# Vacuum gripper for vehicle glass, with automatic tool changer

**Who needs it**
- Lines that mould frames onto small side windows. The robot holds each glass at the mould and changes grippers unaided when the window type changes.
- Each order is for one customer's line and windows, 50 grippers a year in all.
- The maker is a special-machine builder with machining, sawing, printing, sheet work, welding and assembly. Its suppliers cover castings, mouldings, extrusions, rubber, heat treatment, grinding, plating and electronics.

**The work**
- Holds 3.5 kg of clean, dry glass with its face parallel to the wrist axis, at up to 2 g on top of its weight, without marking it.
- Flat area free for gripping: 250 mm wide, 160 mm high.
- Middle of the grip at least 280 mm below the robot's face.
- The opposite side lifts airtight separator sheets of up to 0.5 kg, switched separately. They stand taller than the gripper.

**Changing tools**
- Any tool fits any robot half, one way round only.
- A tool returns to within 0.2 mm at the glass.
- Loss of air or power must not release the tool.
- The robot is told locked, unlocked and which of 16 tools; a missed tool must not read as locked.
- Two spare air lines pass through.

**What it fits**
- Robot face ISO 9409-1-100-6-M8: six M8 on a 100 mm circle, 63 mm recess, 8 mm dowel.
- From the arm: air at 4.5 to 6.9 bar, two vacuum lines at -0.8 bar with reservoirs, 4 mm tube, 24 V at 0.5 A.
- Tool stand: two upright 10 mm pins 56 mm apart, and two 8 mm guide posts 93 mm apart on the same line.

**Limits**
- 250 x 250 mm across, 400 mm below the robot's face, 10 kg without glass.
- Dry hall, 10 to 40 °C.
- Wearing parts that touch the glass are changed in the cell with a hand key.

---

## A glass that hangs on friction

The glass stands parallel to the wrist axis, so suction doesn't carry it; friction does. The worst sliding load is weight plus 2 g: 3.5 × 9.81 × 3 = 103 N. A 42 mm cup seals on a 40 mm circle and pulls 1,257 mm² × 0.08 N/mm² = 100 N. At friction 0.5, three of them hold 150 N, only 1.46 times the load, and I want a factor of two. A 50 mm cup seals on 48 mm and pulls 1,810 mm² × 0.08 N/mm² = 145 N. Three hold 217 N, 2.1 times the load.

One large cup could pull as hard, but the glass could pivot on it. Three cups on bare arms would let the soft lips lean sideways. I set the cups in a plate faced with 1.5 mm of nitrile rubber. Their lips stand 2 mm proud, seal first, then draw the glass onto the rubber. The outer cups are 157 mm apart.

## A cup plate that is also the air duct

Hoses to three cups would need three fittings and a manifold behind the glass. Instead, a runner 6 wide and 3 deep in the plate's back joins the cups, and a foam cord seals round it. One fitting behind the middle cup feeds all three.

The plate is ABS, 22 thick. Its outline covers about 24,800 mm², so a solid blank weighs 0.57 kg, against 1.5 kg in aluminium. ABS is a poor home for threads and clamped screws, so brass inserts take the cups and brass sleeves take the screw load. An 8 mm aluminium backing plate stiffens it.

The cups' 55 mm recesses leave at least 3 mm of plate to every edge and hole. For that, the outer screws into the foot plate stand 42 mm from the middle; at 48 mm one would break into a recess.

## From the wrist to the glass

The simplest arm is a flat 10 mm plate hung from the coupling. At 96 mm wide its second moment is 8,000 mm⁴. About 90 N from glass and cup plate at 2 g, on a 222 mm lever, bends it 0.6 mm, and it would ring at every stop.

I use stock 76.2 mm square T-slot profile. The metal round its four screw cores alone gives over 200,000 mm⁴, so the same load bends it less than 0.03 mm. Fifty pieces a year need no die, and the slots take the next customer's cup plate.

The upright is 195 long. Four M8 screws and two centring sleeves join it to a round adapter. Four 10 mm plates box in its top, and the front and rear ones enter grooves in the adapter. The end screws could carry the running load: even the 57 N m reckoned below for the coupling puts only 500 N on each of two. The box is there for knocks: it lengthens the lever against tipping from 57 to 91 mm.

A 12 mm foot plate ties the upright's lower end to the backing plate. Its two reamed holes take the stand's pins and its slots the guide posts.

## The second face

Separator sheets are taller than the tool, so the rear cup must stand clear of the coupling's rim, 75 mm from the axis. A 61 mm length of the same profile, a 10 mm plate and a low 70 mm cup put its lip at 122 mm. The cup pulls 250 N.

## A lock that stays shut without air

The glass and about 6 kg of tool, both at 2 g sideways, tilt the coupling with some 38 N m. The face of a full 150 mm disc starts to open at force × radius / 4, so this asks for 2,010 N. The hanging weight adds 93 N and the squeezed port seals an estimated 225 N: about 2,330 N in all. That is with the wrist axis upright. With the axis level, the weight adds to the tilt: 57 N m, which asks for 3,015 N, or 3,240 N with the seals.

A piston that clamps directly would need an 80 mm bore even at 6.5 bar, wider than the 63 mm boss, and would let go when air fails. An electromagnet fails the same way with power. I choose a 45 mm piston that drives a cam between six 14 mm balls. The balls move out under a 52° cone in the tool.

- The cam's 11° taper and the cone multiply the piston's force by tan 52° / tan 11° = 6.6. With friction of 0.1 at both faces it is 3.5.
- At 4.5 bar the piston gives 716 N and would clamp with 2,500 N, too little with the wrist axis level. A pressure booster on the arm therefore feeds the lock's valve at 6.5 bar: 1,034 N on the piston clamps with about 3,600 N against 3,240 N. A pressure switch behind it stops the robot below 6 bar, where the clamp is 3,330 N, only 3% above the need.
- An 11° taper slides back without air. Below it the cam has a waist and then a ridge. The balls settle in the waist, the tool sinks 0.3 mm, and to escape they must climb 0.26 mm against the load. The port seals are squeezed 0.8 mm, so vacuum still passes.

The ridge must also pass the balls when locking. On it they stand 0.15 mm short of their locked radius, which allows the heights to be 0.15 / tan 52° = 0.117 mm tight. Seats and cone are held to ±0.02 and the ball holes to a zone of 0.08; together they use 0.10.

Cam, collar and race are hardened 100Cr6. Six M4 screws hold the race down against the balls, and six more hold the collar. At 6.9 bar without friction a race screw carries 7,220 / 6 = 1,200 N, or 137 MPa. The collar takes the piston's 1,097 N as well, which makes 1,390 N a screw, or 158 MPa.

## Finding the same place again

Two tapered pins enter hardened bushings 54 mm from the axis, 175° apart, so a tool turned half round misses by nearly 5 mm. They have 0.05 mm of play there and as much in their own seats. At worst that lets the cup plate's far corner move 0.13 mm to either side.

## Telling the robot

A magnet on the piston is read by one position sensor. With no tool the piston runs up to 2 mm too far, outside the "locked" window. Eight spring contacts pass 24 V, 0 V, four code lines for 16 numbers, and two spare signals. Dowels place each contact module.

## Hoses

The coupling has five air passages; four carry elbows and two are used. Both hoses go round the adapter's rim and through a notch in the front bracket plate. One drops inside the upright and leaves through the foot plate to the front cups. The other crosses the upright and falls to the rear plate's edge. The sensor's lead lies in a channel in the robot half's top.

## Making fifty a year

Coupling bodies, adapter and plates are turned or milled from 6061; at this volume a casting or moulding tool has too few pieces to serve. The bodies are hard anodised because a piston runs in one of them. Lock parts are turned, hardened and ground only where they seat or roll. Balls, cups, fittings, seals, sensor and connectors are bought.

## Assembly and service

The balls go into the standing collar with grease. The closed cylinder with its cam is lowered in and keeps them there. The tool is built from the upright outwards, with its hose bushes and nuts fitted first. Foot and backing plate are dowelled into one angle before they go on. All cups unscrew from outside with a 5 mm key.

## Check against the brief

- **3.5 kg at 2 g:** met by calculation, 217 N against 103 N, a factor of 2.1; at -0.6 bar, where the robot stops, it is 163 N and 1.6. With the wrist axis level the coupling needs 3,240 N and the boosted lock clamps with about 3,600 N, but at 6 bar with 3,330 N, too close to count as met on a guessed friction. Friction is to be tested, and an off-centre glass lowers the margin, by an amount to be worked out for each window.
- **Marks on glass:** to be tested.
- **Grip area:** met, 224 x 139.5 mm.
- **Grip height:** met, 317 mm below the robot's face.
- **Sheets:** 47 mm clear of the rim, and 125 N of friction against 15 N by calculation. One cup resists turning only weakly, so a sheet must be picked near its middle; to be tested.
- **Any tool, one way round:** met, if the tolerances are held.
- **Return within 0.2 mm:** to be tested; play allows 0.13 mm to either side of the middle, half of it only if the pins shift in their seats. Two visits could then differ by 0.27 mm, over the limit, so the pins need a press fit there.
- **Loss of air or power:** the cam's shape holds the tool; to be tested under load.
- **Signals and two spare lines:** met, once each tool's board is wired for its number, which the program doesn't show. A missed tool leaves the piston 2 mm off, and "locked" reads only within 1 mm.
- **Robot face, supplies and stand:** met, except for the lock's air. That needs the booster, which isn't in the model yet; the buyer must be asked whether the arm can take it.
- **Size:** met, 224 x 223 mm across with the hoses and 363 mm below the robot's face.
- **Mass:** estimated at 7.5 kg. The pieces as drawn may bring a kilogram more, still under 10; to be weighed.
- **10 to 40 °C:** to be tested; the plate's dowels have 0.25 mm for 0.24 mm of growth, which leaves almost nothing for errors in the holes' places. All but one of the plate's dowel holes must become slots that point at that one.
- **Changing wearing parts:** met with a 5 mm key. The facing is glued, so a worn one is changed together with its cup plate, on five M6 screws.

Weak spots: even with the booster, the clamp is only a ninth above the need with the wrist axis level. A tool one kilogram heavier would take most of that and fall short at 6 bar, so the tool is to be weighed and the clamp force measured. Booster and switch must also be set higher, within the 6.9 bar reckoned with here. The booster needs room on the arm and uses more air. Contact pressure on the cam at 6.9 bar is estimated at 4.1 GPa, close to the 4.2 that bearing steel takes; if the cam dents in trials, it needs larger balls. The adapter's rim stands forward of the glass plane, so a glass must end below it and its hoses, at most about 205 mm above the grip's middle. The buyer has yet to give the tallest glass; a taller one needs the cup plate further forward.

design.py (build123d, millimetres) builds the pieces and their assembly, and ends with product, the parts list, where each made piece names the folder of its shop programs. Its other words: bodies: what moves as one, the first standing still; joins: how the copies of a body hold; joints: a tree, each at 0 in the pose drawn; after: joints that move first; holds_by: the pair that keeps a setting, or hand, or load; stops: copies that meet at the end of a range; followers: pushed along until they touch; cables: drawn only; order: each copy with the way it comes from, and how far; show: about six seconds of the product at work; stands: false if it is held, hung or bolted down; mounted: what a wall, door or bench holds; comes_out: pulls right out; part_of: the larger machine; carries: the load of its use; yearly: how many are made in a year; spec: the ratings, loads, sizes and flows of such a product; drives: what moves each axis; tools: tool points with their payload; tolerances: datums, sizes and fits that matter, by piece. Part 1 of 2:

FILE: design.py
"""Vacuum gripper for vehicle glass, on a pneumatic ball-lock tool changer."""
import math

from build123d import *


UP = (Align.CENTER, Align.CENTER, Align.MIN)
DOWN = (Align.CENTER, Align.CENTER, Align.MAX)


def polar(radius, angle):
    return radius * math.cos(math.radians(angle)), radius * math.sin(math.radians(angle))


def ring_of(radius, count, start=0):
    return [polar(radius, start + k * 360 / count) for k in range(count)]


def corners(x, y):
    return [(x, y), (-x, y), (-x, -y), (x, -y)]


def tan(angle):
    return math.tan(math.radians(angle))


# Threads, screws and fits
PIPE, PIPE_PITCH, PIPE_CORE = 9.73, 0.907, 8.8  # 1/8 pipe thread, ISO 228 and ISO 7
PITCH = {2: 0.4, 2.5: 0.45, 3: 0.5, 4: 0.7, 5: 0.8, 6: 1, 8: 1.25, PIPE: PIPE_PITCH}
CORE = {2: 1.6, 2.5: 2.05, 3: 2.5, 4: 3.3, 5: 4.2, 6: 5, 8: 6.8, PIPE: PIPE_CORE}
CLEAR = {2: 2.4, 2.5: 2.9, 3: 3.4, 4: 4.5, 5: 5.5, 6: 6.6, 8: 8.7}
HEAD = {2: 3.8, 2.5: 4.5, 3: 5.5, 4: 7, 5: 8.5, 6: 10, 8: 13}  # ISO 4762
KEY = {2: 1.5, 2.5: 2, 3: 2.5, 4: 3, 5: 4, 6: 5, 8: 6}
SINK = {2: 4.2, 3: 6, 4: 8, 5: 9.5, 6: 11, 8: 13.6}  # counterbores
RUN_OUT = 2.5  # pitches of plain core under a blind thread
POINT, JIG_POINT = 140, 118  # drill points: carbide on the machines, high-speed steel in the jig
LEAD = 0.5  # lead-in chamfer
HARD_FILLET = 0.5  # inside corners of hardened pieces
EDGE = 1  # chamfer round the changer's faces
PILOT_PLAY = 0.04
CORD, GLAND_W, GLAND_DEEP = 2, 2.7, 1.6  # O-ring cord and its groove

# Changer. Its frame: z = 0 on the coupling face, x through the module flat
CHANGER_D, FLAT = 150, 60.5
MASTER_H, TOOL_H = 44, 30
CHANGER_TURN = 30  # against the bracket
BOLT_R, BOSS_D, BOSS_H = 50, 63, 3  # ISO 9409-1-100-6-M8
BOLTS = ring_of(BOLT_R, 6)
DOWELS = ring_of(BOLT_R, 2, -30)
DOWEL_D, DOWEL_L, DOWEL_IN, DOWEL_HOLE, DOWEL_LEAD = 8, 16, 9.5, 11, 0.3
DOWEL_PRESS, DOWEL_PLAY = 0.03, 0.04  # dowels are bought, so their holes are reamed under and over size
MASTER_SINK, TOOL_SINK = 15, 18  # depths of the M8 counterbores
PORT_ANGLES = [-130, -110, -90, -70, -50]
ELBOW_ANGLES = [a for a in PORT_ANGLES if a != -90]
MASTER_PORT_Z, TOOL_PORT_Z = MASTER_H / 2, -TOOL_H / 2
PORT_TAP, PORT_DRILL = 8, 13
PASSAGE_D, PASSAGES = 5, [polar(63.5, a) for a in PORT_ANGLES]
PORT_BUSH_D, PORT_BUSH_L, PORT_BUSH_HOLE, PORT_BUSH_SEAT = 10, 7, 9.7, 6.2
PORT_BUSH_ROOM, PORT_BUSH_FREE = 13, 3  # the squeezed rubber swells outward into this
NOTCH_ANGLE, NOTCH_BACK, NOTCH_STEP, NOTCH_R = 80, 43.5, 56.5, 4.2  # stepped notch for the sensor
NOTCH_INNER, NOTCH_OUTER = (-12.5, 10), (-29.5, 17)
NOTCH_FLOOR = MASTER_SINK + 1  # above the counterbore beside it
CHANNEL_FLOOR, CHANNEL_R, CHANNEL_HUB, ISLAND_D = 32, 3, 34, 18  # channel for the sensor's lead
CHANNEL_MOUTH, HOOK_X = (10, 28.5), 54.5
GUARD_ANGLE, GUARD_AT = 51, 64.5  # inner face of the guard wall
CLIP_AT, CLIP_TAP = (50.5, 32), 5  # spare M3 in the channel's floor
LEAD_SLOT_W, LEAD_SLOT_DEEP, LEAD_SLOT = 6.5, 5, [(-2, 23.5), (14, 32.5)]  # under the module

# Cylinder
BORE_D, BORE_FLOOR, ROD_D = 45, 12.5, 16  # the piston can run 2 past its locked place, which takes up wear
BORE_TOP, MOUTH_D, MOUTH_TAPER = 30, 47, 25  # the lock port opens into the wider mouth, whose cone leads the piston's ring in
CAP_SEAT, CAP_SPIGOT, STOP_D = 38, 2, 14
CAP_SCREWS, CAP_SINK, CAP_TAP = ring_of(28.7, 4, 15), 13, 5.8
PISTON_Z, PISTON_H, PISTON_PLAY, ROD_PLAY = 14.5, 9, 0.1, 0.1  # underside when locked; the hard coats take half of each play
PISTON_SEAL_Z, ROD_SEAL_Z = 2.8, 9.75
MAGNET_D, MAGNET_BORE, MAGNET_H, GLUE_PLAY = 36, 26, 3, 0.1
SPANNER_HOLES, SPANNER_D, SPANNER_DEEP = ring_of(10, 2), 4, 3
STROKE = 11
AIR_ANGLE, AIR_D, AIR_DRILL = 132, 4, 56
LOCK_PORT_Z = 33.5
UNLOCK_PORT_Z = 11.2

# Lock sensor, in a carrier that slides from the notch up to the cylinder's wall
SENSOR_Z = PISTON_Z + PISTON_H - MAGNET_H / 2  # level with the magnet when locked
SENSOR_L, SENSOR_W, SENSOR_WIRE, SENSOR_NECK = 20, 4, 3, 12
CARRIER_L, CARRIER_W, CARRIER_DEEP, CARRIER_PLAY = 24, 12, 18, 0.2  # the pocket in the master
CARRIER_HEAD, CARRIER_TAB, CARRIER_SCREW, CARRIER_TAP = 3, 8, 15.5, 7
CARRIER_BODY = CARRIER_DEEP - CARRIER_PLAY
CARRIER_H = CARRIER_BODY + CARRIER_HEAD
JACK_D, JACK_PITCH, JACK_STUD, JACK_TAP, JACK_AF, JACK_HEX, JACK_OUT = 8, 1, 5, 7, 10, 2.5, 9  # M8 A connector, IEC 61076-2-104
JACK_CUP, JACK_PINS, JACK_PIN_D, JACK_PIN_L = 5.6, ring_of(1.75, 4, 45), 1, 5
JACK_DRILL = JACK_TAP + RUN_OUT * JACK_PITCH
BOOT_NUT_D, BOOT_NUT_L, BOOT_GRIP, BOOT_Z, BOOT_L, BOOT_END, BOOT_TURN = 9.5, 7.5, 6, 12, 16, 5, 45  # the angled plug on it

# Ball lock
BALL_D, BALL_R, BALL_Z, BALL_TRAVEL = 14, 23.5, -14, 3.6
BALL_ANGLES = [30 + 60 * k for k in range(6)]
BALL_HOLE, BALL_LIP, LIP_AT = 14.2, 13.8, 25.5  # the lip keeps each ball in
BALL_HOLE_Z = BALL_Z + (BALL_HOLE - BALL_D) / 2  # a loaded ball lies on the hole's lower wall
RING_D, RING_UNDER, RING_SINK = 83, 0.2, 4.4  # pilot of collar and race
RING_SCREWS = ring_of(35.5, 6)
COLLAR_SEAT, COLLAR_D, COLLAR_BORE, COLLAR_END, COLLAR_NOSE, COLLAR_FILLET, COLLAR_TAP = 7, 53.9, 36, -25.5, 2, 0.8, 11
RACE_SEAT, RACE_BORE, RACE_ANGLE, RACE_TAP, TOOL_BORE = 12, 54.2, 52, 10, 63
CAM_TOP, CAM_END, CAM_SOCKET, CAM_SINK, CAM_SINK_D, ROD_TAP = -7, -27, 3, 10, 14, 16
LOCK_TAPER, ENTRY_TAPER = 11, 45
WAIST_R, RIDGE_R, RIDGE_L, REVERSE_TAPER = 15.95, 16.35, 0.4, 12  # without air the balls settle in the waist, and their load keeps the cam there
LOCK_BAND, BALL_HOLE_ZONE, LIP_BAND = 0.02, 0.08, [0, 0.07]  # tolerances: any tool locks on any master, and no ball passes its lip
NOSE_R = BALL_R - BALL_TRAVEL - BALL_D / 2
CONTACT_R, CONTACT_Z = BALL_R - polar(BALL_D / 2, LOCK_TAPER)[0], BALL_Z + polar(BALL_D / 2, LOCK_TAPER)[1]
WAIST_Z = CONTACT_Z - (CONTACT_R - WAIST_R) / tan(LOCK_TAPER)
RIDGE_Z = WAIST_Z - (RIDGE_R - WAIST_R) / tan(REVERSE_TAPER)
CAM_FLANK = [(NOSE_R, CAM_END), (NOSE_R, RIDGE_Z - RIDGE_L - (RIDGE_R - NOSE_R) / tan(ENTRY_TAPER)), (RIDGE_R, RIDGE_Z - RIDGE_L), (RIDGE_R, RIDGE_Z),
             (WAIST_R, WAIST_Z), (WAIST_R + (CAM_TOP - WAIST_Z) * tan(LOCK_TAPER), CAM_TOP)]
RACE_TOUCH = BALL_R + polar(BALL_D / 2, RACE_ANGLE)[0], BALL_Z + polar(BALL_D / 2, RACE_ANGLE)[1]
RACE_CONE = [(d / 2, RACE_TOUCH[1] + (RACE_TOUCH[0] - d / 2) / tan(RACE_ANGLE)) for d in (RACE_BORE, TOOL_BORE)]
ROD_L = PISTON_Z - CAM_TOP + CAM_SOCKET
PINS = [polar(54, 35), polar(54, 210)]  # not quite opposite: the tool fits one way only
PIN_D, PIN_PLAY, PIN_SEAT, PIN_OUT, PIN_LAND, PIN_TIP, PIN_SINK, PIN_TAP = 12, 0.05, 8, 15, 5, 9, 3.5, 6.5
BUSH_D, BUSH_L, BUSH_PRESS, PIN_ROOM_D, PIN_ROOM = 18, 12, 0.05, 13, 17
KIDNEY_R, KIDNEY_W, KIDNEY_ANGLES, KIDNEY_DEEP = 65, 13, (52, 136), 26  # lightening pocket under the tool half
SPIGOT_D, SPIGOT_H, SPIGOT_SEAT, SPIGOT_PLAY = 80, 2.5, 3, 0.1  # tool side, 80 H8

# Signal modules. Their frame: x out from the flat, z = 0 on their mating face
MODULE_Z, MODULE_GAP = 3.5, 0.1
CONTACT_GAP = 0.35  # blocks and covers stand back from the mating face, so that only plungers and seal touch
MODULE_L, MODULE_W, MODULE_H = 27.5, 32, 33
EAR_T, EAR_W, EAR_H, EAR_SINK = 5.5, 48, 31.5, 3.2
BACK_RELIEF = (0.5, 5)  # passes the other half's flat
MODULE_SCREWS, MODULE_TAP = [(y, z) for y in (20, -20) for z in (10, 24.5)], 7
MODULE_DOWELS = [(12.5, 12), (-12.5, 12)]  # they set the gap and the contacts' places, so any tool fits any master
MODULE_DOWEL_D, MODULE_DOWEL_L, MODULE_DOWEL_IN, MODULE_DOWEL_HOLE, MODULE_DOWEL_SEAT = 3, 10, 6, 7.5, 5.5
COVER_T, COVER_BEVEL, PLINTH_T = 6, 1.5, 6
MODULE_BEVEL = 0.6  # along the cover's seam and the ears
SOCKET_Z, SOCKET_W, SOCKET_R, SOCKET_T, SOCKET_D, SOCKET_L = 21, 24, 2, 1.7, 18, 11
SOCKET_SCREWS, SOCKET_TAP = [(y, SOCKET_Z + z) for y, z in corners(9.2, 9.2)], 5.1
WIRE_BORE, WIRE_BACK, LEAD_HOLE, SOCKET_BACK = 16, 4, 12, 7
BLOCK_X, BLOCK_L, BLOCK_W, BLOCK_T, BLOCK_R, BLOCK_PLAY = 12, 19.5, 29, 6, 3.2, 0.1
BLOCK_SCREWS, BLOCK_SINK, BLOCK_TAP = [(0, 10.7), (0, -10.7)], 2.4, 5.6
WELL_L, WELL_W, WELL_R = 17, 16, 3.2  # room over the board
BOARD_T, BOARD_HOLE, BOARD_PLAY = 1.6, 2.2, 0.5
PLUG_X, PLUG_H = 5.35, 2.9  # sockets on the boards
CONTACT_PITCH = 2.54
CONTACTS = [(i * CONTACT_PITCH, j * CONTACT_PITCH) for i in (-0.5, 0.5) for j in (-1.5, -0.5, 0.5, 1.5)]
CONTACT_D, CONTACT_HOLE, CONTACT_TAIL, TAIL_D, TAIL_HOLE, PLUNGER_D = 1.5, 1.55, 2.4, 0.8, 1, 1
FACE_SEAL_D, FACE_SEAL_BORE, FACE_SEAL_T, FACE_GLAND = 16, 11, 4, (2, 2)  # foam ring round the contacts
FACE_ROOT = 11.5  # both walls of the groove grip that ring, so it stays in when uncoupled
LEAD_D, LEAD_SEAL_T, LEAD_SEAL_PRESS = 2.5, 2.5, 1  # grips the sensor's lead in the module's back
BOARD_SEAT = CONTACT_GAP + BLOCK_T + BOARD_T

# Push-in fittings for 4 mm tube
TUBE_D, ORIFICE_D, STUD_L, HEX_AF, HEX_H = 4, 2.8, 6, 14, 4
ELBOW = dict(height=10.5, angle=90, leg=11, d=8.5)
BEND = dict(height=14.5, angle=45, leg=9, d=8.5)
AIR_ELBOW = dict(height=15, angle=90, leg=17, d=8.5)
RELEASE_D, RELEASE_T, SLEEVE_D, SLEEVE_L = 8, 1, 5.8, 4
STRAIGHT_D, STRAIGHT_H, STRAIGHT_STUD = 9.8, 14.5, 5
SMALL_STUD = dict(d=5, length=4, af=8)  # the rear cup's elbow

# T-slot profile
PROFILE, SLOT_PITCH, PROFILE_R = 76.2, 38.1, 2  # the stock 3 x 3 inch bar of the 15 series
SLOT_W, SLOT_LIP, SLOT_DEEP = 8.1, 4.5, 12.2
SLOT_ROOM, SLOT_KNEE, SLOT_FLOOR = 16, 8, 8.4
PROFILE_WALL, CORE_BLOCK, CORNER_VOID = 2.2, 13.7, 6.8
HALF, SLOT_AT = PROFILE / 2, SLOT_PITCH / 2
CORES, CORE_TAP = corners(SLOT_AT, SLOT_AT), 20
NUT_L, NUT_W, NUT_T, NUT_EDGE, NUT_NECK, NUT_RIB, NUT_END, NUT_BALL = 22, 13.5, 6.4, 4, 7.8, 1.2, 8, 3.5

# Frame. Heights count from the cup plate's lower edge
FOOT_TOP, UPRIGHT_L, ADAPTER_H = 73, 195, 21
ADAPTER_Z = FOOT_TOP + UPRIGHT_L
FACE_Z = ADAPTER_Z + ADAPTER_H + TOOL_H
BEAM_Z, BEAM_L = FOOT_TOP + HALF, 61
PLATE_T, GROOVE_DEEP, GROOVE_PLAY, RELIEF_W = 10, 3, 0.6, 48
CENTRING_AT, CENTRING_D, CENTRING_BORE, CENTRING_L, CENTRING_SEAT = CORES[::2], 10, 8.4, 6, 3.3  # two sleeves centre and clock the adapter on the upright
DISH_D, DISH_DEEP, DISH_HOLE = 70, 13, 25  # takes the cam's nose and four screw heads
HOLLOW_R, HOLLOW_W, HOLLOW_DEEP = 67, 10, 17  # lightening ring under the adapter
BRACKET_Z, CHEEK_TOP_W, CHEEK_KNEE = 153, 117, 79
CHEEK_H = ADAPTER_Z + GROOVE_DEEP - BRACKET_Z
CHEEK_NOTCH_W, CHEEK_NOTCH_DEEP, CHEEK_NOTCH_R = 26, 27, 4.2
CHEEK_POCKETS, CHEEK_POCKET_DEEP, POCKET_R = [(74, 100, 24), (36, 62, 22)], 6.5, 5  # height, width and breadth, on the inner face
SIDE_H, ROWS = 72, (18, 54)  # screw rows over the bracket's lower edge
WALL_AT = HALF + PLATE_T / 2
CORNER_TAP = 7.5  # in the side plates' edges
CHEEK_TOP_SCREWS, CHEEK_SINK, EDGE_TAP = (-35, -22, 22, 35), 8, 12
HOSE_HOLE, HOSE_IN_Z = 14, 254
HOSE_BUSH_D, HOSE_BUSH_T, HOSE_BUSH_L, HOSE_BUSH_BORE, HOSE_BUSH_BARB = 16, 1, 9, 11, 0.4
FOOT_BUSH_ROOM = 17  # leaves the foot plate as thin as the profile's wall round its bush
FOOT_W, FOOT_L, FOOT_T, FOOT_R = 116, 84, 12, 2
FOOT_SLOT_X, FOOT_SLOT_W, FOOT_SLOT_END = 46.5, 9, 14
FOOT_SLOT_START, FOOT_SINK, FOOT_TAP = -6, 8, 12
STAND_HOLES, STAND_D = [(-28, 0), (28, 0)], 10  # for the tool stand's round pin and diamond pin
FOOT_KEY_AT, FOOT_KEY_W, FOOT_KEY_H, FOOT_KEY_L, FOOT_KEY_IN = (SLOT_AT, 35.7), 8, 7, 18, 3.5  # DIN 6885 A, in a slot of the upright and one of the beam
FOOT_DOWEL_IN, FOOT_DOWEL_HOLE = 9, 10.5
REAR_W, REAR_R, REAR_SINK = 84, 6, 7
REAR_SPIGOT_D, REAR_SPIGOT_H = 34.2, 2.5  # enters between the beam's four cores
REAR_TAP, REAR_DRILL, REAR_PORT_TAP = 6, 8, 6  # the cup's blind thread, fed from the plate's edge
REAR_CUP_D, REAR_CUP_H = 70, 12.5
REAR_DISC_D, REAR_DISC_T, REAR_STUD = 36, 5, 4.5

# Cup plate, as seen from the front: x across, then the height
NEST_T, BACKING_T = 22, 8
FACING_T = 1.5  # the glass lies on rubber of the plate's colour
NEST_CORNERS = [((-112, 0), 10), ((112, 0), 10), ((112, 72), 45), ((38, 155), 60), ((-112, 73), 55)]
CUPS = [(-77, 52), (-2.5, 30.5), (80, 55)]
CUP_D, RECESS_D, CUP_PROUD, CUP_DISH, CUP_EYE = 50, 55, 2, 6, 13
RECESS_DEEP, CUP_NECK, CUP_POST, CUP_FLANGE, CUP_STUD = 11, 26, 10, 2, 7
NEST_SCREWS, NEST_SINK = [(-102, 11), (-54, 92), (35, 127), (79, 93), (102, 11)], 13
NEST_DOWELS, NEST_DOWEL_D, NEST_DOWEL_L = [(-90, 11), (22.5, 127), (90, 11)], 5, 16
NEST_DOWEL_PLAY = 0.25  # the plastic grows more than its backing
SLOT_SCREWS = [(x, z) for z in (112, 84) for x in (-SLOT_AT, SLOT_AT)]
FOOT_SCREWS = [(x, FOOT_TOP - FOOT_T / 2) for x in (-42, 0, 42)]  # clear of the cups' recesses
FOOT_DOWELS = [(x, FOOT_TOP - FOOT_T / 2) for x in (-32, 32)]
ACCESS_D = 12
FLANGE_T, KNURL_PRESS = 1.5, 0.08  # of the knurled brass sleeves and inserts
LIMITER_HOLE, LIMITER_BORE, LIMITER_FLANGE = 9.5, 6.4, 10.8  # the sleeve takes the screw's preload, and its flange holds the plastic
INSERT_HOLE, INSERT_FLANGE, INSERT_SINK = 12, 13.8, 14  # gives each cup a metal thread
CUP_SEAL_D, CUP_CORD, CUP_GLAND = 15, 1.5, (2, 1.15)  # under each cup's stem, outside the insert
WINDOWS = [[(-82, 6), (-31, 6), (-33, 23), (-58, 24), (-82, 18)], [(26, 6), (82, 6), (82, 20), (60, 29), (29, 25)],
           [(28, 78), (58, 78), (68, 88), (64, 108), (50, 119), (28, 116)], [(-44, 78), (-28, 78), (-28, 108), (-44, 100)]]  # lightening
WINDOW_DEEP = 18  # into the cup plate's back
RUNNER_W, RUNNER_DEEP, SEAL_AT, SEAL_TURN = 6, 3, 10, 12
FOAM_D, FOAM_DEEP = 3, 2  # a foam cord is too soft to bow the plate between its screws
INSERT_L, LIMITER_L = NEST_T - RECESS_DEEP - RUNNER_DEEP, NEST_T - NEST_SINK + FLANGE_T


def bored(d, depth):
    """A flat-bottomed hole down from the current locations."""
    Cylinder(d / 2, depth, align=DOWN, mode=Mode.SUBTRACT)


def drilled(d, depth, point=POINT):
    """A blind hole that ends in the drill's point."""
    bored(d, depth)
    with Locations((0, 0, -depth)):
        Cone(0, d / 2, d / 2 / tan(point / 2), align=DOWN, mode=Mode.SUBTRACT)


def tapped(d, depth, core=None, drill_depth=None, point=POINT):
    bored(d, depth)
    drilled(core or CORE[d], drill_depth or depth + RUN_OUT * PITCH[d], point)


def counterbored(size, depth):
    CounterBoreHole(CLEAR[size] / 2, SINK[size] / 2, depth)


def lead_in(d, size=LEAD):
    Cone(d / 2, d / 2 + size, size, align=DOWN, mode=Mode.SUBTRACT)


def reamed(d, depth):
    """A blind dowel hole with its lead-in."""
    drilled(d, depth)
    lead_in(d, DOWEL_LEAD)


def circles(part, radius, z):
    return part.edges().filter_by(GeomType.CIRCLE).filter_by(lambda edge: math.dist((edge.radius, edge.arc_center.Z), (radius, z)) < 0.01)


def section(points):
    """The half section (radius, height) of a turned piece."""
    with BuildSketch(Plane.XZ) as half:
        with BuildLine():
            Polyline(points, close=True)
        make_face()
    return half.sketch


def seat(point, out, x=None):
    """A place whose z points out of a face."""
    return Location(Plane(point, x_dir=x, z_dir=out))


def over(points, z):
    return [Location((x, y, z)) for x, y in points]


def under(points, z):
    return [Location((x, y, z), (180, 0, 0)) for x, y in points]


def radial(angle, z, radius=CHANGER_D / 2, x=(0, 0, 1)):
    return seat((*polar(radius, angle), z), (*polar(1, angle), 0), x)


def on_flat(points, side, x=FLAT):
    """A module's holes on the master (side 1) or the tool half (-1)."""
    return [seat((x, y, MODULE_Z + side * z), (1, 0, 0)) for y, z in points]


# Changer

def changer_outline():
    with BuildSketch() as plan:
        Circle(CHANGER_D / 2)
        Rectangle(2 * FLAT, 2 * CHANGER_D, mode=Mode.INTERSECT)
    return plan.sketch


def notch_plan():
    (a, b), (c, d) = NOTCH_INNER, NOTCH_OUTER
    with BuildSketch() as plan:
        with BuildLine():
            FilletPolyline((c, CHANGER_D), (c, NOTCH_STEP), (a, NOTCH_STEP), (a, NOTCH_BACK), (b, NOTCH_BACK), (b, NOTCH_STEP), (d, NOTCH_STEP), (d, CHANGER_D),
                           radius=[NOTCH_R, 2, NOTCH_R, NOTCH_R, 2, NOTCH_R])
            Line((d, CHANGER_D), (c, CHANGER_D))
        make_face()
    return plan.sketch.rotate(Axis.Z, NOTCH_ANGLE - 90)


def channel_plan():
    near, far = CHANNEL_MOUTH
    nx, ny = polar(1, GUARD_ANGLE)
    guard = [(x, (GUARD_AT - nx * x) / ny) for x in (HOOK_X, 20)]
    with BuildSketch() as plan:
        Polygon((FLAT + 10, near), (FLAT + 10, far), (HOOK_X, far), *guard, (14, 52), BOLTS[1], polar(20, 60), (20, near), align=None)
        Circle(CHANNEL_HUB, mode=Mode.SUBTRACT)
        SlotCenterPoint((0, 0), BOLTS[1], ISLAND_D, mode=Mode.SUBTRACT)  # island round the second screw
        fillet([v for v in plan.vertices() if math.hypot(v.X, v.Y) < CHANNEL_HUB + 1 or math.dist((v.X, v.Y), guard[0]) < 1], CHANNEL_R)
        fillet([v for v in plan.vertices() if math.dist((v.X, v.Y), (HOOK_X, far)) < 1], 2)
    return plan.sketch


def lead_slot_plan():
    (y0, z0), (y1, z1) = LEAD_SLOT
    with BuildSketch(Plane.YZ.offset(FLAT)) as plan:
        SlotCenterPoint(((y0 + y1) / 2, (z0 + z1) / 2), (y1, z1), LEAD_SLOT_W)
    return plan.sketch


def carrier_plan(play=0, tab=0):
    with BuildSketch() as plan:
        with Locations((tab / 2, 0)):
            SlotOverall(CARRIER_L - play + tab, CARRIER_W - play)
    return plan.sketch


CARRIER_SEAT = radial(NOTCH_ANGLE, SENSOR_Z, NOTCH_BACK)
MASTER_BORES = [(RING_D / 2 + LEAD, 0), (RING_D / 2, LEAD), (RING_D / 2, COLLAR_SEAT), (ROD_D / 2, COLLAR_SEAT),
                (ROD_D / 2, ROD_SEAL_Z - GLAND_W / 2), (ROD_D / 2 + GLAND_DEEP, ROD_SEAL_Z - GLAND_W / 2), (ROD_D / 2 + GLAND_DEEP, ROD_SEAL_Z + GLAND_W / 2), (ROD_D / 2, ROD_SEAL_Z + GLAND_W / 2),
                (ROD_D / 2, BORE_FLOOR - LEAD), (ROD_D / 2 + LEAD, BORE_FLOOR), (BORE_D / 2, BORE_FLOOR),
                (BORE_D / 2, BORE_TOP), (MOUTH_D / 2, BORE_TOP + (MOUTH_D - BORE_D) / 2 / tan(MOUTH_TAPER)),
                (MOUTH_D / 2, CAP_SEAT - GLAND_DEEP), (MOUTH_D / 2 + GLAND_W, CAP_SEAT - GLAND_DEEP), (MOUTH_D / 2 + GLAND_W, CAP_SEAT),
                (BOSS_D / 2, CAP_SEAT), (BOSS_D / 2, MASTER_H - 0.3), (BOSS_D / 2 + 0.3, MASTER_H)]


def make_master_body():
    with BuildPart() as body:
        extrude(changer_outline(), MASTER_H)
        chamfer(body.edges().group_by(Axis.Z)[0] + body.edges().group_by(Axis.Z)[-1], EDGE)
        revolve(section([(0, 0), *MASTER_BORES, (0, MASTER_H)]), Axis.Z, mode=Mode.SUBTRACT)  # collar seat, rod gland, cylinder and cap seat
        extrude(Plane.XY.offset(NOTCH_FLOOR) * notch_plan(), MASTER_H, dir=(0, 0, 1), mode=Mode.SUBTRACT)
        extrude(Plane.XY.offset(CHANNEL_FLOOR) * channel_plan(), MASTER_H, dir=(0, 0, 1), mode=Mode.SUBTRACT)
        extrude(lead_slot_plan(), -LEAD_SLOT_DEEP, mode=Mode.SUBTRACT)
        extrude(CARRIER_SEAT * Pos(0, 0, -CARRIER_DEEP) * carrier_plan(), CHANGER_D / 2, mode=Mode.SUBTRACT)  # the sensor's pocket, open to the rim
        with Locations(CARRIER_SEAT * Pos(CARRIER_SCREW, 0)):
            tapped(3, CARRIER_TAP, point=JIG_POINT)
        with Locations(*over(DOWELS, MASTER_H)):
            reamed(DOWEL_D - DOWEL_PRESS, DOWEL_HOLE)
        with Locations((*CLIP_AT, CHANNEL_FLOOR)):
            tapped(3, CLIP_TAP)
        with Locations(*under(BOLTS, 0)):
            counterbored(8, MASTER_SINK)
        with Locations(*under(CAP_SCREWS, 0)):
            counterbored(3, CAP_SINK)
        with Locations(*under(RING_SCREWS, COLLAR_SEAT)):
            tapped(4, COLLAR_TAP)
        with Locations(*under(PINS, 0)):
            bored(PIN_D, PIN_SEAT)
            lead_in(PIN_D)
        with Locations(*under(PINS, PIN_SEAT)):
            tapped(3, PIN_TAP)
        with Locations(*under(PASSAGES, 0)):
            bored(PORT_BUSH_ROOM, PORT_BUSH_FREE)
            bored(PORT_BUSH_HOLE, PORT_BUSH_SEAT)
            drilled(PASSAGE_D, MASTER_PORT_Z)
        with Locations(*under(PASSAGES, PORT_BUSH_FREE)):
            lead_in(PORT_BUSH_HOLE)
        with Locations(*[radial(a, MASTER_PORT_Z) for a in PORT_ANGLES]):
            tapped(PIPE, PORT_TAP, drill_depth=PORT_DRILL, point=JIG_POINT)
        with Locations(radial(AIR_ANGLE, LOCK_PORT_Z), radial(AIR_ANGLE, UNLOCK_PORT_Z)):
            tapped(PIPE, PORT_TAP, drill_depth=PORT_DRILL, point=JIG_POINT)
            drilled(AIR_D, AIR_DRILL, JIG_POINT)
        with Locations(*on_flat(MODULE_SCREWS, 1)):
            tapped(3, MODULE_TAP)
        with Locations(*on_flat(MODULE_DOWELS, 1)):
            reamed(MODULE_DOWEL_D - DOWEL_PRESS, MODULE_DOWEL_HOLE)
    return body.part


def sensor_plan(play=0):
    with BuildSketch() as plan:
        SlotOverall(SENSOR_L + play, SENSOR_W + play)
    return plan.sketch


def make_sensor_carrier():
    """z = 0 on the nose that holds the sensor, x along the piston's stroke."""
    with BuildPart() as carrier:
        extrude(carrier_plan(CARRIER_PLAY), CARRIER_BODY)
        chamfer(carrier.edges().group_by(Axis.Z)[0], LEAD)
        extrude(Plane.XY.offset(CARRIER_BODY) * carrier_plan(CARRIER_PLAY, CARRIER_TAB), CARRIER_HEAD)
        extrude(sensor_plan(GLUE_PLAY), SENSOR_W, mode=Mode.SUBTRACT)
        Hole(SENSOR_WIRE / 2)
        with Locations((0, 0, CARRIER_H)):
            tapped(JACK_D, JACK_TAP, JACK_D - JACK_PITCH, JACK_DRILL)
        with Locations((CARRIER_SCREW, 0)):
            Hole(CLEAR[3] / 2)
    return carrier.part


STOP_Z = PISTON_Z + PISTON_H - MAGNET_H + STROKE
CAP_R, CAP_TOP, SPIGOT_R = (BOSS_D - PILOT_PLAY) / 2, MASTER_H + BOSS_H, MOUTH_D / 2 - 0.1
CAP_SECTION = [(0, STOP_Z), (STOP_D / 2, STOP_Z), (STOP_D / 2, CAP_SEAT - CAP_SPIGOT), (SPIGOT_R - 0.3, CAP_SEAT - CAP_SPIGOT), (SPIGOT_R, CAP_SEAT - CAP_SPIGOT + 0.3), (SPIGOT_R, CAP_SEAT),
               (CAP_R - LEAD, CAP_SEAT), (CAP_R, CAP_SEAT + LEAD), (CAP_R, CAP_TOP - LEAD), (CAP_R - LEAD, CAP_TOP), (0, CAP_TOP)]


def make_boss_cap():
    """Centres the changer in the robot's flange, closes the cylinder and stops the piston."""
    with BuildPart() as cap:
        revolve(section(CAP_SECTION), Axis.Z)
        with Locations(*under(CAP_SCREWS, CAP_SEAT)):
            tapped(3, CAP_TAP)
    return cap.part


PISTON_R, ROD_R, PISTON_ROOT = (BORE_D - PISTON_PLAY) / 2, (ROD_D - ROD_PLAY) / 2, BORE_D / 2 - GLAND_DEEP
PISTON_FLANK = [(ROD_R - LEAD, -ROD_L), (ROD_R, 1.2 - ROD_L), (ROD_R, 0), (PISTON_R - LEAD, 0), (PISTON_R, LEAD), (PISTON_R, PISTON_H - 1.5), (PISTON_R - 1.5, PISTON_H)]


def make_piston():
    with BuildPart() as piston:
        revolve(section([(0, -ROD_L), *PISTON_FLANK, (0, PISTON_H)]), Axis.Z)
        with BuildSketch(Plane.XY.offset(PISTON_SEAL_Z)):
            Circle(BORE_D)
            Circle(PISTON_ROOT, mode=Mode.SUBTRACT)
        extrude(amount=GLAND_W / 2, both=True, mode=Mode.SUBTRACT)
        with Locations((0, 0, PISTON_H)):
            bored(MAGNET_D + GLUE_PLAY, MAGNET_H)
        with Locations(*over(SPANNER_HOLES, PISTON_H - MAGNET_H)):
            drilled(SPANNER_D, SPANNER_DEEP, JIG_POINT)
        with Locations(*under([(0, 0)], -ROD_L)):
            tapped(8, ROD_TAP)
    return piston.part


def make_cam():
    with BuildPart() as cam:
        revolve(section([(0, CAM_END), *CAM_FLANK, (0, CAM_TOP)]), Axis.Z)
        with Locations((0, 0, CAM_TOP)):
            bored(ROD_D, CAM_SOCKET)
            lead_in(ROD_D)
        with Locations(*under([(0, 0)], CAM_END)):
            CounterBoreHole(CLEAR[8] / 2, CAM_SINK_D / 2, CAM_SINK)
        fillet(circles(cam, ROD_D / 2, CAM_TOP - CAM_SOCKET) + circles(cam, CAM_SINK_D / 2, CAM_END + CAM_SINK), HARD_FILLET)
    return cam.part


RING_R = (RING_D - PILOT_PLAY) / 2
COLLAR_FLANK = [(COLLAR_D / 2 - COLLAR_NOSE, COLLAR_END), (COLLAR_D / 2, COLLAR_END + COLLAR_NOSE), (COLLAR_D / 2, RING_UNDER),
                (RING_R, RING_UNDER), (RING_R, COLLAR_SEAT - LEAD), (RING_R - LEAD, COLLAR_SEAT)]


def make_ball_collar():
    with BuildPart() as collar:
        revolve(section([(COLLAR_BORE / 2, COLLAR_END), *COLLAR_FLANK, (COLLAR_BORE / 2, COLLAR_SEAT)]), Axis.Z)
        fillet(circles(collar, COLLAR_D / 2, RING_UNDER), COLLAR_FILLET)
        with Locations(*under(RING_SCREWS, RING_UNDER)):
            counterbored(4, RING_SINK)
        fillet(circles(collar, SINK[4] / 2, RING_UNDER + RING_SINK), HARD_FILLET)
        with Locations(*[radial(a, BALL_HOLE_Z, COLLAR_D / 2) for a in BALL_ANGLES]):
            bored(BALL_LIP, BALL_D)
        with Locations(*[radial(a, BALL_HOLE_Z, LIP_AT) for a in BALL_ANGLES]):
            bored(BALL_HOLE, BALL_D)
    return collar.part


def make_race():
    """The cone's height over the ground seat face is held to plus or minus LOCK_BAND, gauged over a ball."""
    with BuildPart() as race:
        revolve(section([(RACE_BORE / 2 + EDGE, -RING_UNDER), (RACE_BORE / 2, -RING_UNDER - EDGE), *RACE_CONE, (TOOL_BORE / 2, -RACE_SEAT),
                         (RING_R - LEAD, -RACE_SEAT), (RING_R, LEAD - RACE_SEAT), (RING_R, -RING_UNDER)]), Axis.Z)
        with Locations(*over(RING_SCREWS, -RING_UNDER)):
            counterbored(4, RING_SINK)
        fillet(circles(race, SINK[4] / 2, -RING_UNDER - RING_SINK), HARD_FILLET)
    return race.part


PIN_R = (PIN_D - PIN_PLAY) / 2
PIN_FLANK = [(PIN_TIP / 2, -PIN_OUT), (PIN_R, -PIN_LAND), (PIN_R, PIN_SEAT - LEAD), (PIN_R - LEAD, PIN_SEAT)]


def make_alignment_pin():
    with BuildPart() as pin:
        revolve(section([(0, -PIN_OUT), *PIN_FLANK, (0, PIN_SEAT)]), Axis.Z)
        with Locations(*under([(0, 0)], -PIN_OUT)):
            counterbored(3, PIN_SINK)
    return pin.part


def make_pin_bushing():
    with BuildPart() as bushing:
        Cylinder((BUSH_D + BUSH_PRESS) / 2, BUSH_L, align=DOWN)
        chamfer(bushing.edges().sort_by(Axis.Z)[0], LEAD)
        Hole(PIN_D / 2)
        lead_in(PIN_D, EDGE)
    return bushing.part


TOOL_BORES = [(RING_D / 2 + LEAD, 0), (RING_D / 2, -LEAD), (RING_D / 2, -RACE_SEAT), (TOOL_BORE / 2, -RACE_SEAT),
              (TOOL_BORE / 2, SPIGOT_SEAT - TOOL_H), (SPIGOT_D / 2, SPIGOT_SEAT - TOOL_H), (SPIGOT_D / 2, LEAD - TOOL_H), (SPIGOT_D / 2 + LEAD, -TOOL_H)]


def kidney_plan():
    first, last = KIDNEY_ANGLES
    with BuildSketch() as plan:
        with BuildLine(mode=Mode.PRIVATE) as middle:
            CenterArc((0, 0), KIDNEY_R, first, last - first)
        SlotArc(middle.edge(), KIDNEY_W)
    return plan.sketch


def make_tool_body():
    with BuildPart() as body:
        extrude(changer_outline(), -TOOL_H)
        chamfer(body.edges().group_by(Axis.Z)[0] + body.edges().group_by(Axis.Z)[-1], EDGE)
        revolve(section([(0, 0), *TOOL_BORES, (0, -TOOL_H)]), Axis.Z, mode=Mode.SUBTRACT)
        extrude(Plane.XY.offset(-TOOL_H) * kidney_plan(), KIDNEY_DEEP, dir=(0, 0, 1), mode=Mode.SUBTRACT)
        with Locations(*BOLTS):
            counterbored(8, TOOL_SINK)
        with Locations(*over(RING_SCREWS, -RACE_SEAT)):
            tapped(4, RACE_TAP)
        with Locations(*PINS):
            bored(BUSH_D, BUSH_L)
            lead_in(BUSH_D)
            drilled(PIN_ROOM_D, PIN_ROOM)
        with Locations(*PASSAGES):
            drilled(PASSAGE_D, -TOOL_PORT_Z)
        with Locations(*[radial(a, TOOL_PORT_Z) for a in PORT_ANGLES]):
            tapped(PIPE, PORT_TAP, drill_depth=PORT_DRILL, point=JIG_POINT)
        with Locations(*under(DOWELS, -TOOL_H)):
            reamed(DOWEL_D + DOWEL_PLAY, DOWEL_IN)
        with Locations(*on_flat(MODULE_SCREWS, -1)):
            tapped(3, MODULE_TAP)
        with Locations(*on_flat(MODULE_DOWELS, -1)):
            reamed(MODULE_DOWEL_D - DOWEL_PRESS, MODULE_DOWEL_HOLE)
    return body.part


# Signal modules

def block_plan(play=0):
    with BuildSketch() as plan:
        RectangleRounded(BLOCK_L - play, BLOCK_W - play, BLOCK_R)
    return plan.sketch


def well_plan():
    with BuildSketch() as plan:
        RectangleRounded(WELL_L, WELL_W, WELL_R)
    return plan.sketch


def make_module_housing():
    from_back = (Align.MIN, Align.CENTER, Align.MIN)
    with BuildPart() as housing:
        with Locations((0, 0, MODULE_GAP)):
            Box(MODULE_L, MODULE_W, MODULE_H - MODULE_GAP, align=from_back)
            Box(EAR_T, EAR_W, EAR_H - MODULE_GAP, align=from_back)
        ears = housing.edges().filter_by(Axis.Z).filter_by(lambda edge: math.dist((edge.center().X, abs(edge.center().Y)), (EAR_T, EAR_W / 2)) < 0.01)
        chamfer(ears + housing.edges().group_by(Axis.X)[-1], MODULE_BEVEL)
        Box(BACK_RELIEF[0], EAR_W, BACK_RELIEF[1], align=from_back, mode=Mode.SUBTRACT)
        extrude(Pos(BLOCK_X, 0) * block_plan(), BOARD_SEAT, mode=Mode.SUBTRACT)
        extrude(Pos(BLOCK_X, 0) * well_plan(), SOCKET_Z, mode=Mode.SUBTRACT)
        with Locations(seat((MODULE_L, 0, SOCKET_Z), (1, 0, 0))):
            bored(WIRE_BORE, MODULE_L - WIRE_BACK)
            Hole(LEAD_HOLE / 2)
        with Locations(*[seat((MODULE_L, y, z), (1, 0, 0)) for y, z in SOCKET_SCREWS]):
            tapped(2.5, SOCKET_TAP)
        with Locations(*[seat((EAR_T, y, z), (1, 0, 0)) for y, z in MODULE_SCREWS]):
            counterbored(3, EAR_SINK)
        with Locations(*[seat((0, y, z), (-1, 0, 0)) for y, z in MODULE_DOWELS]):
            reamed(MODULE_DOWEL_D + DOWEL_PLAY, MODULE_DOWEL_SEAT)
        with Locations(*under([(BLOCK_X + x, y) for x, y in BLOCK_SCREWS], BOARD_SEAT)):
            tapped(2, BLOCK_TAP)
    return housing.part


def cover_outline():
    with BuildSketch() as plan:
        with Locations((0, CONTACT_GAP)):
            Rectangle(MODULE_W, MODULE_H - CONTACT_GAP, align=(Align.CENTER, Align.MIN))
    return plan.sketch


def plinth_plan():
    with BuildSketch() as plan:
        with Locations((0, SOCKET_Z)):
            RectangleRounded(SOCKET_W, SOCKET_W, SOCKET_R)
    return plan.sketch


def make_module_cover():
    """x across, y up from the mating face, z out."""
    with BuildPart() as cover:
        extrude(cover_outline(), COVER_T)
        chamfer(cover.edges().filter_by(Axis.Y).group_by(Axis.Z)[-1], COVER_BEVEL)
        extrude(plinth_plan(), COVER_T + PLINTH_T)
        with Locations((0, SOCKET_Z)):
            Hole(WIRE_BORE / 2)
        with Locations(*SOCKET_SCREWS):
            Hole(CLEAR[2.5] / 2)
    return cover.part


def make_pad_block():
    with BuildPart() as block:
        extrude(block_plan(BLOCK_PLAY), BLOCK_T)
        with Locations(*CONTACTS):
            Hole(CONTACT_HOLE / 2)
        with Locations(*under(BLOCK_SCREWS, 0)):
            counterbored(2, BLOCK_SINK)
    return block.part


def make_pin_block():
    with BuildPart() as block:
        add(make_pad_block())
        with BuildSketch():
            Circle(FACE_ROOT / 2 + FACE_GLAND[0])
            Circle(FACE_ROOT / 2, mode=Mode.SUBTRACT)
        extrude(amount=FACE_GLAND[1], mode=Mode.SUBTRACT)
    return block.part


def make_board():
    with BuildPart() as board:
        extrude(block_plan(BOARD_PLAY), BOARD_T)
        with Locations(*CONTACTS):
            Hole(TAIL_HOLE / 2)
        with Locations(*BLOCK_SCREWS):
            Hole(BOARD_HOLE / 2)
    return board.part


def make_contact(plunger=0):
    with BuildPart() as contact:
        Cylinder(CONTACT_D / 2, BLOCK_T, align=UP)
        Cylinder(TAIL_D / 2, BLOCK_T + CONTACT_TAIL, align=UP)
        if plunger:
            Cylinder(PLUNGER_D / 2, plunger, align=DOWN)
    return contact.part


def make_receptacle():
    with BuildPart() as socket:
        with BuildSketch():
            RectangleRounded(SOCKET_W, SOCKET_W, SOCKET_R)
        extrude(amount=SOCKET_T)
        Cylinder(SOCKET_D / 2, SOCKET_T + SOCKET_L, align=UP)
        chamfer(socket.edges().sort_by(Axis.Z)[-1], LEAD)
        with Locations(*[radial(a, SOCKET_L - 1.5, SOCKET_D / 2 - 1) for a in (90, 210, 330)]):
            Cylinder(1, 2.2, align=UP)  # bayonet lugs
        Cylinder(WIRE_BORE / 2 - 0.2, SOCKET_BACK, align=DOWN)
        with Locations((0, 0, SOCKET_T + SOCKET_L)):
            bored(SOCKET_D - 3.5, 8)
        with Locations(*over(ring_of(4.6, 8) + ring_of(1.6, 2), SOCKET_T + SOCKET_L - 8)):
            Cylinder(0.5, 6, align=UP)
        with Locations(*[(x, y - SOCKET_Z) for x, y in SOCKET_SCREWS]):
            Hole(CLEAR[2.5] / 2)
    return socket.part


# Frame

def groove_plan():
    with BuildSketch() as plan:
        with Locations((0, WALL_AT), (0, -WALL_AT)):
            Rectangle(CHANGER_D + 20, PLATE_T + GROOVE_PLAY)
        with Locations((0, WALL_AT + 25), (0, -WALL_AT - 25)):
            Rectangle(RELIEF_W, 50)
    return plan.sketch


def hollow_plan():
    with BuildSketch() as plan:
        Circle(HOLLOW_R + HOLLOW_W / 2)
        Circle(HOLLOW_R - HOLLOW_W / 2, mode=Mode.SUBTRACT)
    return plan.sketch


def turned(points):
    """Points of the changer's frame in the bracket's."""
    return [tuple(Vector(x, y).rotate(Axis.Z, CHANGER_TURN))[:2] for x, y in points]


ADAPTER_SCREWS = [(x, y) for y in (-WALL_AT, WALL_AT) for x in CHEEK_TOP_SCREWS]


def make_adapter():
    with BuildPart() as adapter:
        Cylinder(CHANGER_D / 2, ADAPTER_H, align=UP)
        Cylinder((SPIGOT_D - SPIGOT_PLAY) / 2, ADAPTER_H + SPIGOT_H, align=UP)
        chamfer(adapter.edges().sort_by(Axis.Z)[-1], LEAD)
        extrude(groove_plan(), GROOVE_DEEP, mode=Mode.SUBTRACT)
        extrude(hollow_plan(), HOLLOW_DEEP, mode=Mode.SUBTRACT)
        with Locations((0, 0, ADAPTER_H + SPIGOT_H)):
            bored(DISH_D, DISH_DEEP + SPIGOT_H)
            Hole(DISH_HOLE / 2)
        with Locations(*CORES):
            Hole(CLEAR[8] / 2)
        with Locations(*under(CENTRING_AT, 0)):
            bored(CENTRING_D - DOWEL_PRESS, CENTRING_L / 2)
            lead_in(CENTRING_D - DOWEL_PRESS, DOWEL_LEAD)
        with Locations(*turned(BOLTS)):
            Hole(8 / 2)
        with Locations(*over(turned(DOWELS), ADAPTER_H)):
            reamed(DOWEL_D - DOWEL_PRESS, DOWEL_HOLE)
        with Locations(*over(ADAPTER_SCREWS, ADAPTER_H)):
            counterbored(5, CHEEK_SINK)
    return adapter.part


SIDE_SCREWS = [(x, z) for x in (-SLOT_AT, SLOT_AT) for z in ROWS]
CORNER_SCREWS = [(x, z) for x in (-WALL_AT, WALL_AT) for z in ROWS]
CHEEK_SCREWS = SIDE_SCREWS + CORNER_SCREWS


def cheek_outline():
    top, foot = CHEEK_TOP_W / 2, HALF + PLATE_T
    with BuildSketch() as plan:
        Polygon((-foot, 0), (foot, 0), (top, CHEEK_KNEE), (top, CHEEK_H), (-top, CHEEK_H), (-top, CHEEK_KNEE), align=None)
        with Locations((0, CHEEK_H)):
            RectangleRounded(CHEEK_NOTCH_W, 2 * CHEEK_NOTCH_DEEP, CHEEK_NOTCH_R, mode=Mode.SUBTRACT)  # hose way
    return plan.sketch


def cheek_pockets():
    with BuildSketch() as plan:
        for height, width, breadth in CHEEK_POCKETS:
            with Locations((0, height)):
                RectangleRounded(width, breadth, POCKET_R)
    return plan.sketch


def make_cheek_plate():
    with BuildPart() as plate:
        extrude(cheek_outline(), PLATE_T)
        chamfer(plate.edges().filter_by(Axis.X).group_by(Axis.Y)[-1], LEAD)  # leads into the adapter's groove
        extrude(cheek_pockets(), CHEEK_POCKET_DEEP, mode=Mode.SUBTRACT)
        with Locations(*CHEEK_SCREWS):
            Hole(CLEAR[5] / 2)
        with Locations(*[seat((x, CHEEK_H, PLATE_T / 2), (0, 1, 0)) for x in CHEEK_TOP_SCREWS]):
            tapped(5, EDGE_TAP)
    return plate.part


def side_outline():
    with BuildSketch() as plan:
        Rectangle(PROFILE, SIDE_H, align=(Align.CENTER, Align.MIN))
    return plan.sketch


def make_side_plate():
    with BuildPart() as plate:
        extrude(side_outline(), PLATE_T)
        with Locations(*SIDE_SCREWS):
            Hole(CLEAR[5] / 2)
        with Locations(*[seat((side * HALF, z, PLATE_T / 2), (side, 0, 0)) for side in (1, -1) for z in ROWS]):
            tapped(5, CORNER_TAP)
    return plate.part


def profile_section():
    groove = [(0, SLOT_W / 2), (-SLOT_LIP, SLOT_W / 2), (-SLOT_LIP, SLOT_ROOM / 2), (-SLOT_KNEE, SLOT_ROOM / 2), (-SLOT_DEEP, SLOT_FLOOR / 2)]
    arm, block = SLOT_AT - SLOT_ROOM / 2 - PROFILE_WALL, SLOT_AT - CORE_BLOCK / 2
    hollow = [(HALF - PROFILE_WALL, arm), (HALF - SLOT_KNEE - 0.8, arm), (HALF - SLOT_DEEP - 1.5, block), (block, block)]
    with BuildSketch() as plan:
        RectangleRounded(PROFILE, PROFILE, PROFILE_R)
        with PolarLocations(HALF, 4):
            with Locations((0, SLOT_AT), (0, -SLOT_AT)):
                Polygon(*groove, *[(x, -y) for x, y in reversed(groove)], align=None, mode=Mode.SUBTRACT)
        with PolarLocations(0, 4):
            Polygon((0, 0), (HALF - PROFILE_WALL, 0), *hollow, *[(y, x) for x, y in reversed(hollow[:-1])], (0, HALF - PROFILE_WALL), align=None, mode=Mode.SUBTRACT)
        with Locations(*corners(*[HALF - PROFILE_WALL - CORNER_VOID / 2] * 2)):
            RectangleRounded(CORNER_VOID, CORNER_VOID, 1, mode=Mode.SUBTRACT)
        with Locations(*CORES):
            Circle(CORE[8] / 2, mode=Mode.SUBTRACT)
    return plan.sketch


HOSE_HOLES = [(side, HOSE_IN_Z - FOOT_TOP) for side in (-1, 1)]  # side and height on the upright


def make_upright():
    with BuildPart() as upright:
        extrude(profile_section(), UPRIGHT_L)
        with Locations(*over(CORES, UPRIGHT_L), *under(CORES, 0)):
            bored(8, CORE_TAP)
        with Locations(*over(CENTRING_AT, UPRIGHT_L)):
            bored(CENTRING_D + DOWEL_PLAY, CENTRING_SEAT)
            lead_in(CENTRING_D + DOWEL_PLAY, DOWEL_LEAD)
        with Locations(*[seat((0, side * HALF, z), (0, side, 0)) for side, z in HOSE_HOLES]):
            bored(HOSE_HOLE, 2 * PROFILE_WALL)
            lead_in(HOSE_HOLE)
    return upright.part


def make_beam():
    with BuildPart() as beam:
        extrude(profile_section(), BEAM_L)
    return beam.part


def foot_outline():
    with BuildSketch() as plan:
        with Locations((0, FOOT_L / 2 - HALF)):
            RectangleRounded(FOOT_W, FOOT_L, FOOT_R)
    return plan.sketch

def foot_slots():
    with BuildSketch() as plan:
        with Locations(*[(x, (FOOT_SLOT_START + FOOT_SLOT_END) / 2) for x in (-FOOT_SLOT_X, FOOT_SLOT_X)]):
            SlotCenterToCenter(FOOT_SLOT_END - FOOT_SLOT_START, FOOT_SLOT_W, rotation=90)
    return plan.sketch


def key_plan(press=0):
    with BuildSketch() as plan:
        SlotOverall(FOOT_KEY_L - press, FOOT_KEY_W - press, rotation=90)
    return plan.sketch


def foot_edge(points):
    return [seat((x, -HALF, FOOT_T / 2), (0, -1, 0)) for x, _ in points]


def make_foot_plate():
    """Ties the backing plate to the upright. In the tool stand two pins locate it by its round holes; the slots take the stand's guides."""
    with BuildPart() as plate:
        extrude(foot_outline(), FOOT_T)
        extrude(foot_slots(), FOOT_T, mode=Mode.SUBTRACT)
        with Locations((0, 0, FOOT_T)):
            CounterBoreHole(HOSE_HOLE / 2, FOOT_BUSH_ROOM / 2, FOOT_T - PROFILE_WALL)
        with Locations(*under(CORES, 0)):
            counterbored(8, FOOT_SINK)
        with Locations(*under(STAND_HOLES, 0)):
            Hole(STAND_D / 2)
            lead_in(STAND_D, EDGE)
        extrude(Pos(*FOOT_KEY_AT, FOOT_T) * key_plan(DOWEL_PRESS), -FOOT_KEY_IN, mode=Mode.SUBTRACT)
        with Locations(*foot_edge(FOOT_SCREWS)):
            tapped(6, FOOT_TAP)
        with Locations(*foot_edge(FOOT_DOWELS)):
            reamed(NEST_DOWEL_D - DOWEL_PRESS, FOOT_DOWEL_HOLE)
    return plate.part


def rear_outline():
    with BuildSketch() as plan:
        RectangleRounded(REAR_W, REAR_W, REAR_R)
    return plan.sketch


REAR_PORT = seat((REAR_W / 2, 0, PLATE_T / 2), (1, 0, 0), (0, 1, 0))


def make_rear_plate():
    with BuildPart() as plate:
        extrude(rear_outline(), PLATE_T)
        Cylinder(REAR_SPIGOT_D / 2, REAR_SPIGOT_H, align=DOWN)
        chamfer(plate.edges().sort_by(Axis.Z)[0], LEAD)
        with Locations((0, 0, PLATE_T)):
            bored(PIPE, REAR_TAP)
            bored(PIPE_CORE, REAR_DRILL)
        with Locations(REAR_PORT):
            tapped(SMALL_STUD["d"], REAR_PORT_TAP, drill_depth=REAR_W / 2)
        with Locations(*over(CORES, PLATE_T)):
            counterbored(6, REAR_SINK)
    return plate.part


def nest_outline():
    with BuildSketch() as plan:
        Polygon(*[point for point, _ in NEST_CORNERS], align=None)
        for point, radius in NEST_CORNERS:
            fillet(plan.vertices().sort_by_distance(point)[0], radius)
    return plan.sketch


def window_plan():
    with BuildSketch() as plan:
        for window in WINDOWS:
            Polygon(*window, align=None)
        fillet(plan.vertices(), POCKET_R)
    return plan.sketch


def runner_plan(half_width):
    """All that lies within half_width of the line through the three cups."""
    with BuildSketch() as plan:
        for end in CUPS[::2]:
            SlotCenterPoint(tuple((a + b) / 2 for a, b in zip(end, CUPS[1])), end, 2 * half_width)
        fillet(plan.vertices().sort_by_distance((CUPS[1][0], CUPS[1][1] + half_width))[0], SEAL_TURN + SEAL_AT - half_width)
    return plan.sketch


def make_backing_plate():
    with BuildPart() as plate:
        extrude(nest_outline(), BACKING_T)
        extrude(window_plan(), BACKING_T, mode=Mode.SUBTRACT)
        with Locations(*SLOT_SCREWS, *FOOT_SCREWS):
            Hole(CLEAR[6] / 2)
        with Locations(*NEST_SCREWS):
            Hole(6 / 2)
        with Locations(*NEST_DOWELS):
            Hole((NEST_DOWEL_D - DOWEL_PRESS) / 2)
        with Locations(*under(FOOT_DOWELS, 0)):
            Hole((NEST_DOWEL_D + DOWEL_PLAY) / 2)
            lead_in(NEST_DOWEL_D + DOWEL_PLAY, DOWEL_LEAD)
        with Locations(CUPS[1]):
            Hole(PIPE / 2)
    return plate.part


def make_cup_plate():
    with BuildPart() as plate:
        extrude(nest_outline(), NEST_T)
        extrude(window_plan(), WINDOW_DEEP, mode=Mode.SUBTRACT)
        with Locations(*over(CUPS, NEST_T)):
            bored(RECESS_D, RECESS_DEEP)
        with Locations(*under(CUPS, 0)):
            CounterBoreHole(INSERT_HOLE / 2, INSERT_SINK / 2, RUNNER_DEEP + FLANGE_T)
        with BuildSketch(Plane.XY.offset(NEST_T - RECESS_DEEP)):
            with Locations(*CUPS):
                Circle(CUP_SEAL_D / 2 + CUP_GLAND[0])
                Circle(CUP_SEAL_D / 2, mode=Mode.SUBTRACT)
        extrude(amount=-CUP_GLAND[1], mode=Mode.SUBTRACT)
        with Locations(*over(NEST_SCREWS, NEST_T)):
            CounterBoreHole(LIMITER_HOLE / 2, SINK[6] / 2, NEST_SINK)
        with Locations(*SLOT_SCREWS, *FOOT_SCREWS):
            Hole(ACCESS_D / 2)
        with Locations(*NEST_DOWELS):
            Hole((NEST_DOWEL_D + NEST_DOWEL_PLAY) / 2)
        extrude(runner_plan(RUNNER_W / 2), RUNNER_DEEP, mode=Mode.SUBTRACT)
        extrude(runner_plan(SEAL_AT + FOAM_D / 2).cut(runner_plan(SEAL_AT - FOAM_D / 2)), FOAM_DEEP, dir=(0, 0, 1), mode=Mode.SUBTRACT)
    return plate.part


FACING_HOLES = [(CUPS, RECESS_D), (NEST_SCREWS, SINK[6]), (SLOT_SCREWS + FOOT_SCREWS, ACCESS_D), (NEST_DOWELS, NEST_DOWEL_D + NEST_DOWEL_PLAY)]


def make_plate_facing():
    """The cups draw the glass against this rubber, whose friction carries it."""
    with BuildPart() as facing:
        extrude(nest_outline(), FACING_T)
        for places, d in FACING_HOLES:
            with Locations(*places):
                Hole(d / 2)
    return facing.part


def make_flanged_bush(hole, flange, bore, length):
    """z = 0 on the flange's outer face; the shank is knurled."""
    with BuildPart() as bush:
        Cylinder((hole + KNURL_PRESS) / 2, length, align=UP)
        chamfer(bush.edges().sort_by(Axis.Z)[-1], DOWEL_LEAD)
        Cylinder(flange / 2, FLANGE_T, align=UP)
        Hole(bore / 2)
    return bush.part


def make_cup_insert():
    return make_flanged_bush(INSERT_HOLE, INSERT_FLANGE, PIPE, INSERT_L)


def make_plate_sleeve():
    return make_flanged_bush(LIMITER_HOLE, LIMITER_FLANGE, LIMITER_BORE, LIMITER_L)


# Bought parts

def make_screw(size, length):
    with BuildPart() as screw:
        Cylinder(HEAD[size] / 2, size, align=UP)
        chamfer(screw.edges().sort_by(Axis.Z)[-1], size / 12)
        Cylinder(size / 2, length, align=DOWN)
        chamfer(screw.edges().sort_by(Axis.Z)[0], min(0.12 * size, 0.6))
        with BuildSketch(Plane.XY.offset(size)):
            RegularPolygon(KEY[size] / 2, 6, major_radius=False)
        extrude(amount=-0.55 * size, mode=Mode.SUBTRACT)
    return screw.part


def make_dowel(d, length):
    with BuildPart() as dowel:
        Cylinder(d / 2, length, align=UP)
        chamfer(dowel.edges().filter_by(GeomType.CIRCLE), d / 10)
    return dowel.part


def make_ball():
    with BuildPart() as ball:
        Sphere(BALL_D / 2)
    return ball.part


def make_o_ring(bore, cord=CORD):
    with BuildPart() as ring:
        Torus((bore + cord) / 2, cord / 2)
    return ring.part


def make_runner_seal():
    path = runner_plan(SEAL_AT).face().outer_wire()
    with BuildPart() as ring:
        with BuildSketch(Plane(path @ 0, z_dir=path % 0)):
            Circle(FOAM_D / 2)
        sweep(path=path)
    return ring.part


def make_sleeve(d, bore, length):
    with BuildPart() as sleeve:
        Cylinder(d / 2, length, align=DOWN)
        Hole(bore / 2)
    return sleeve.part
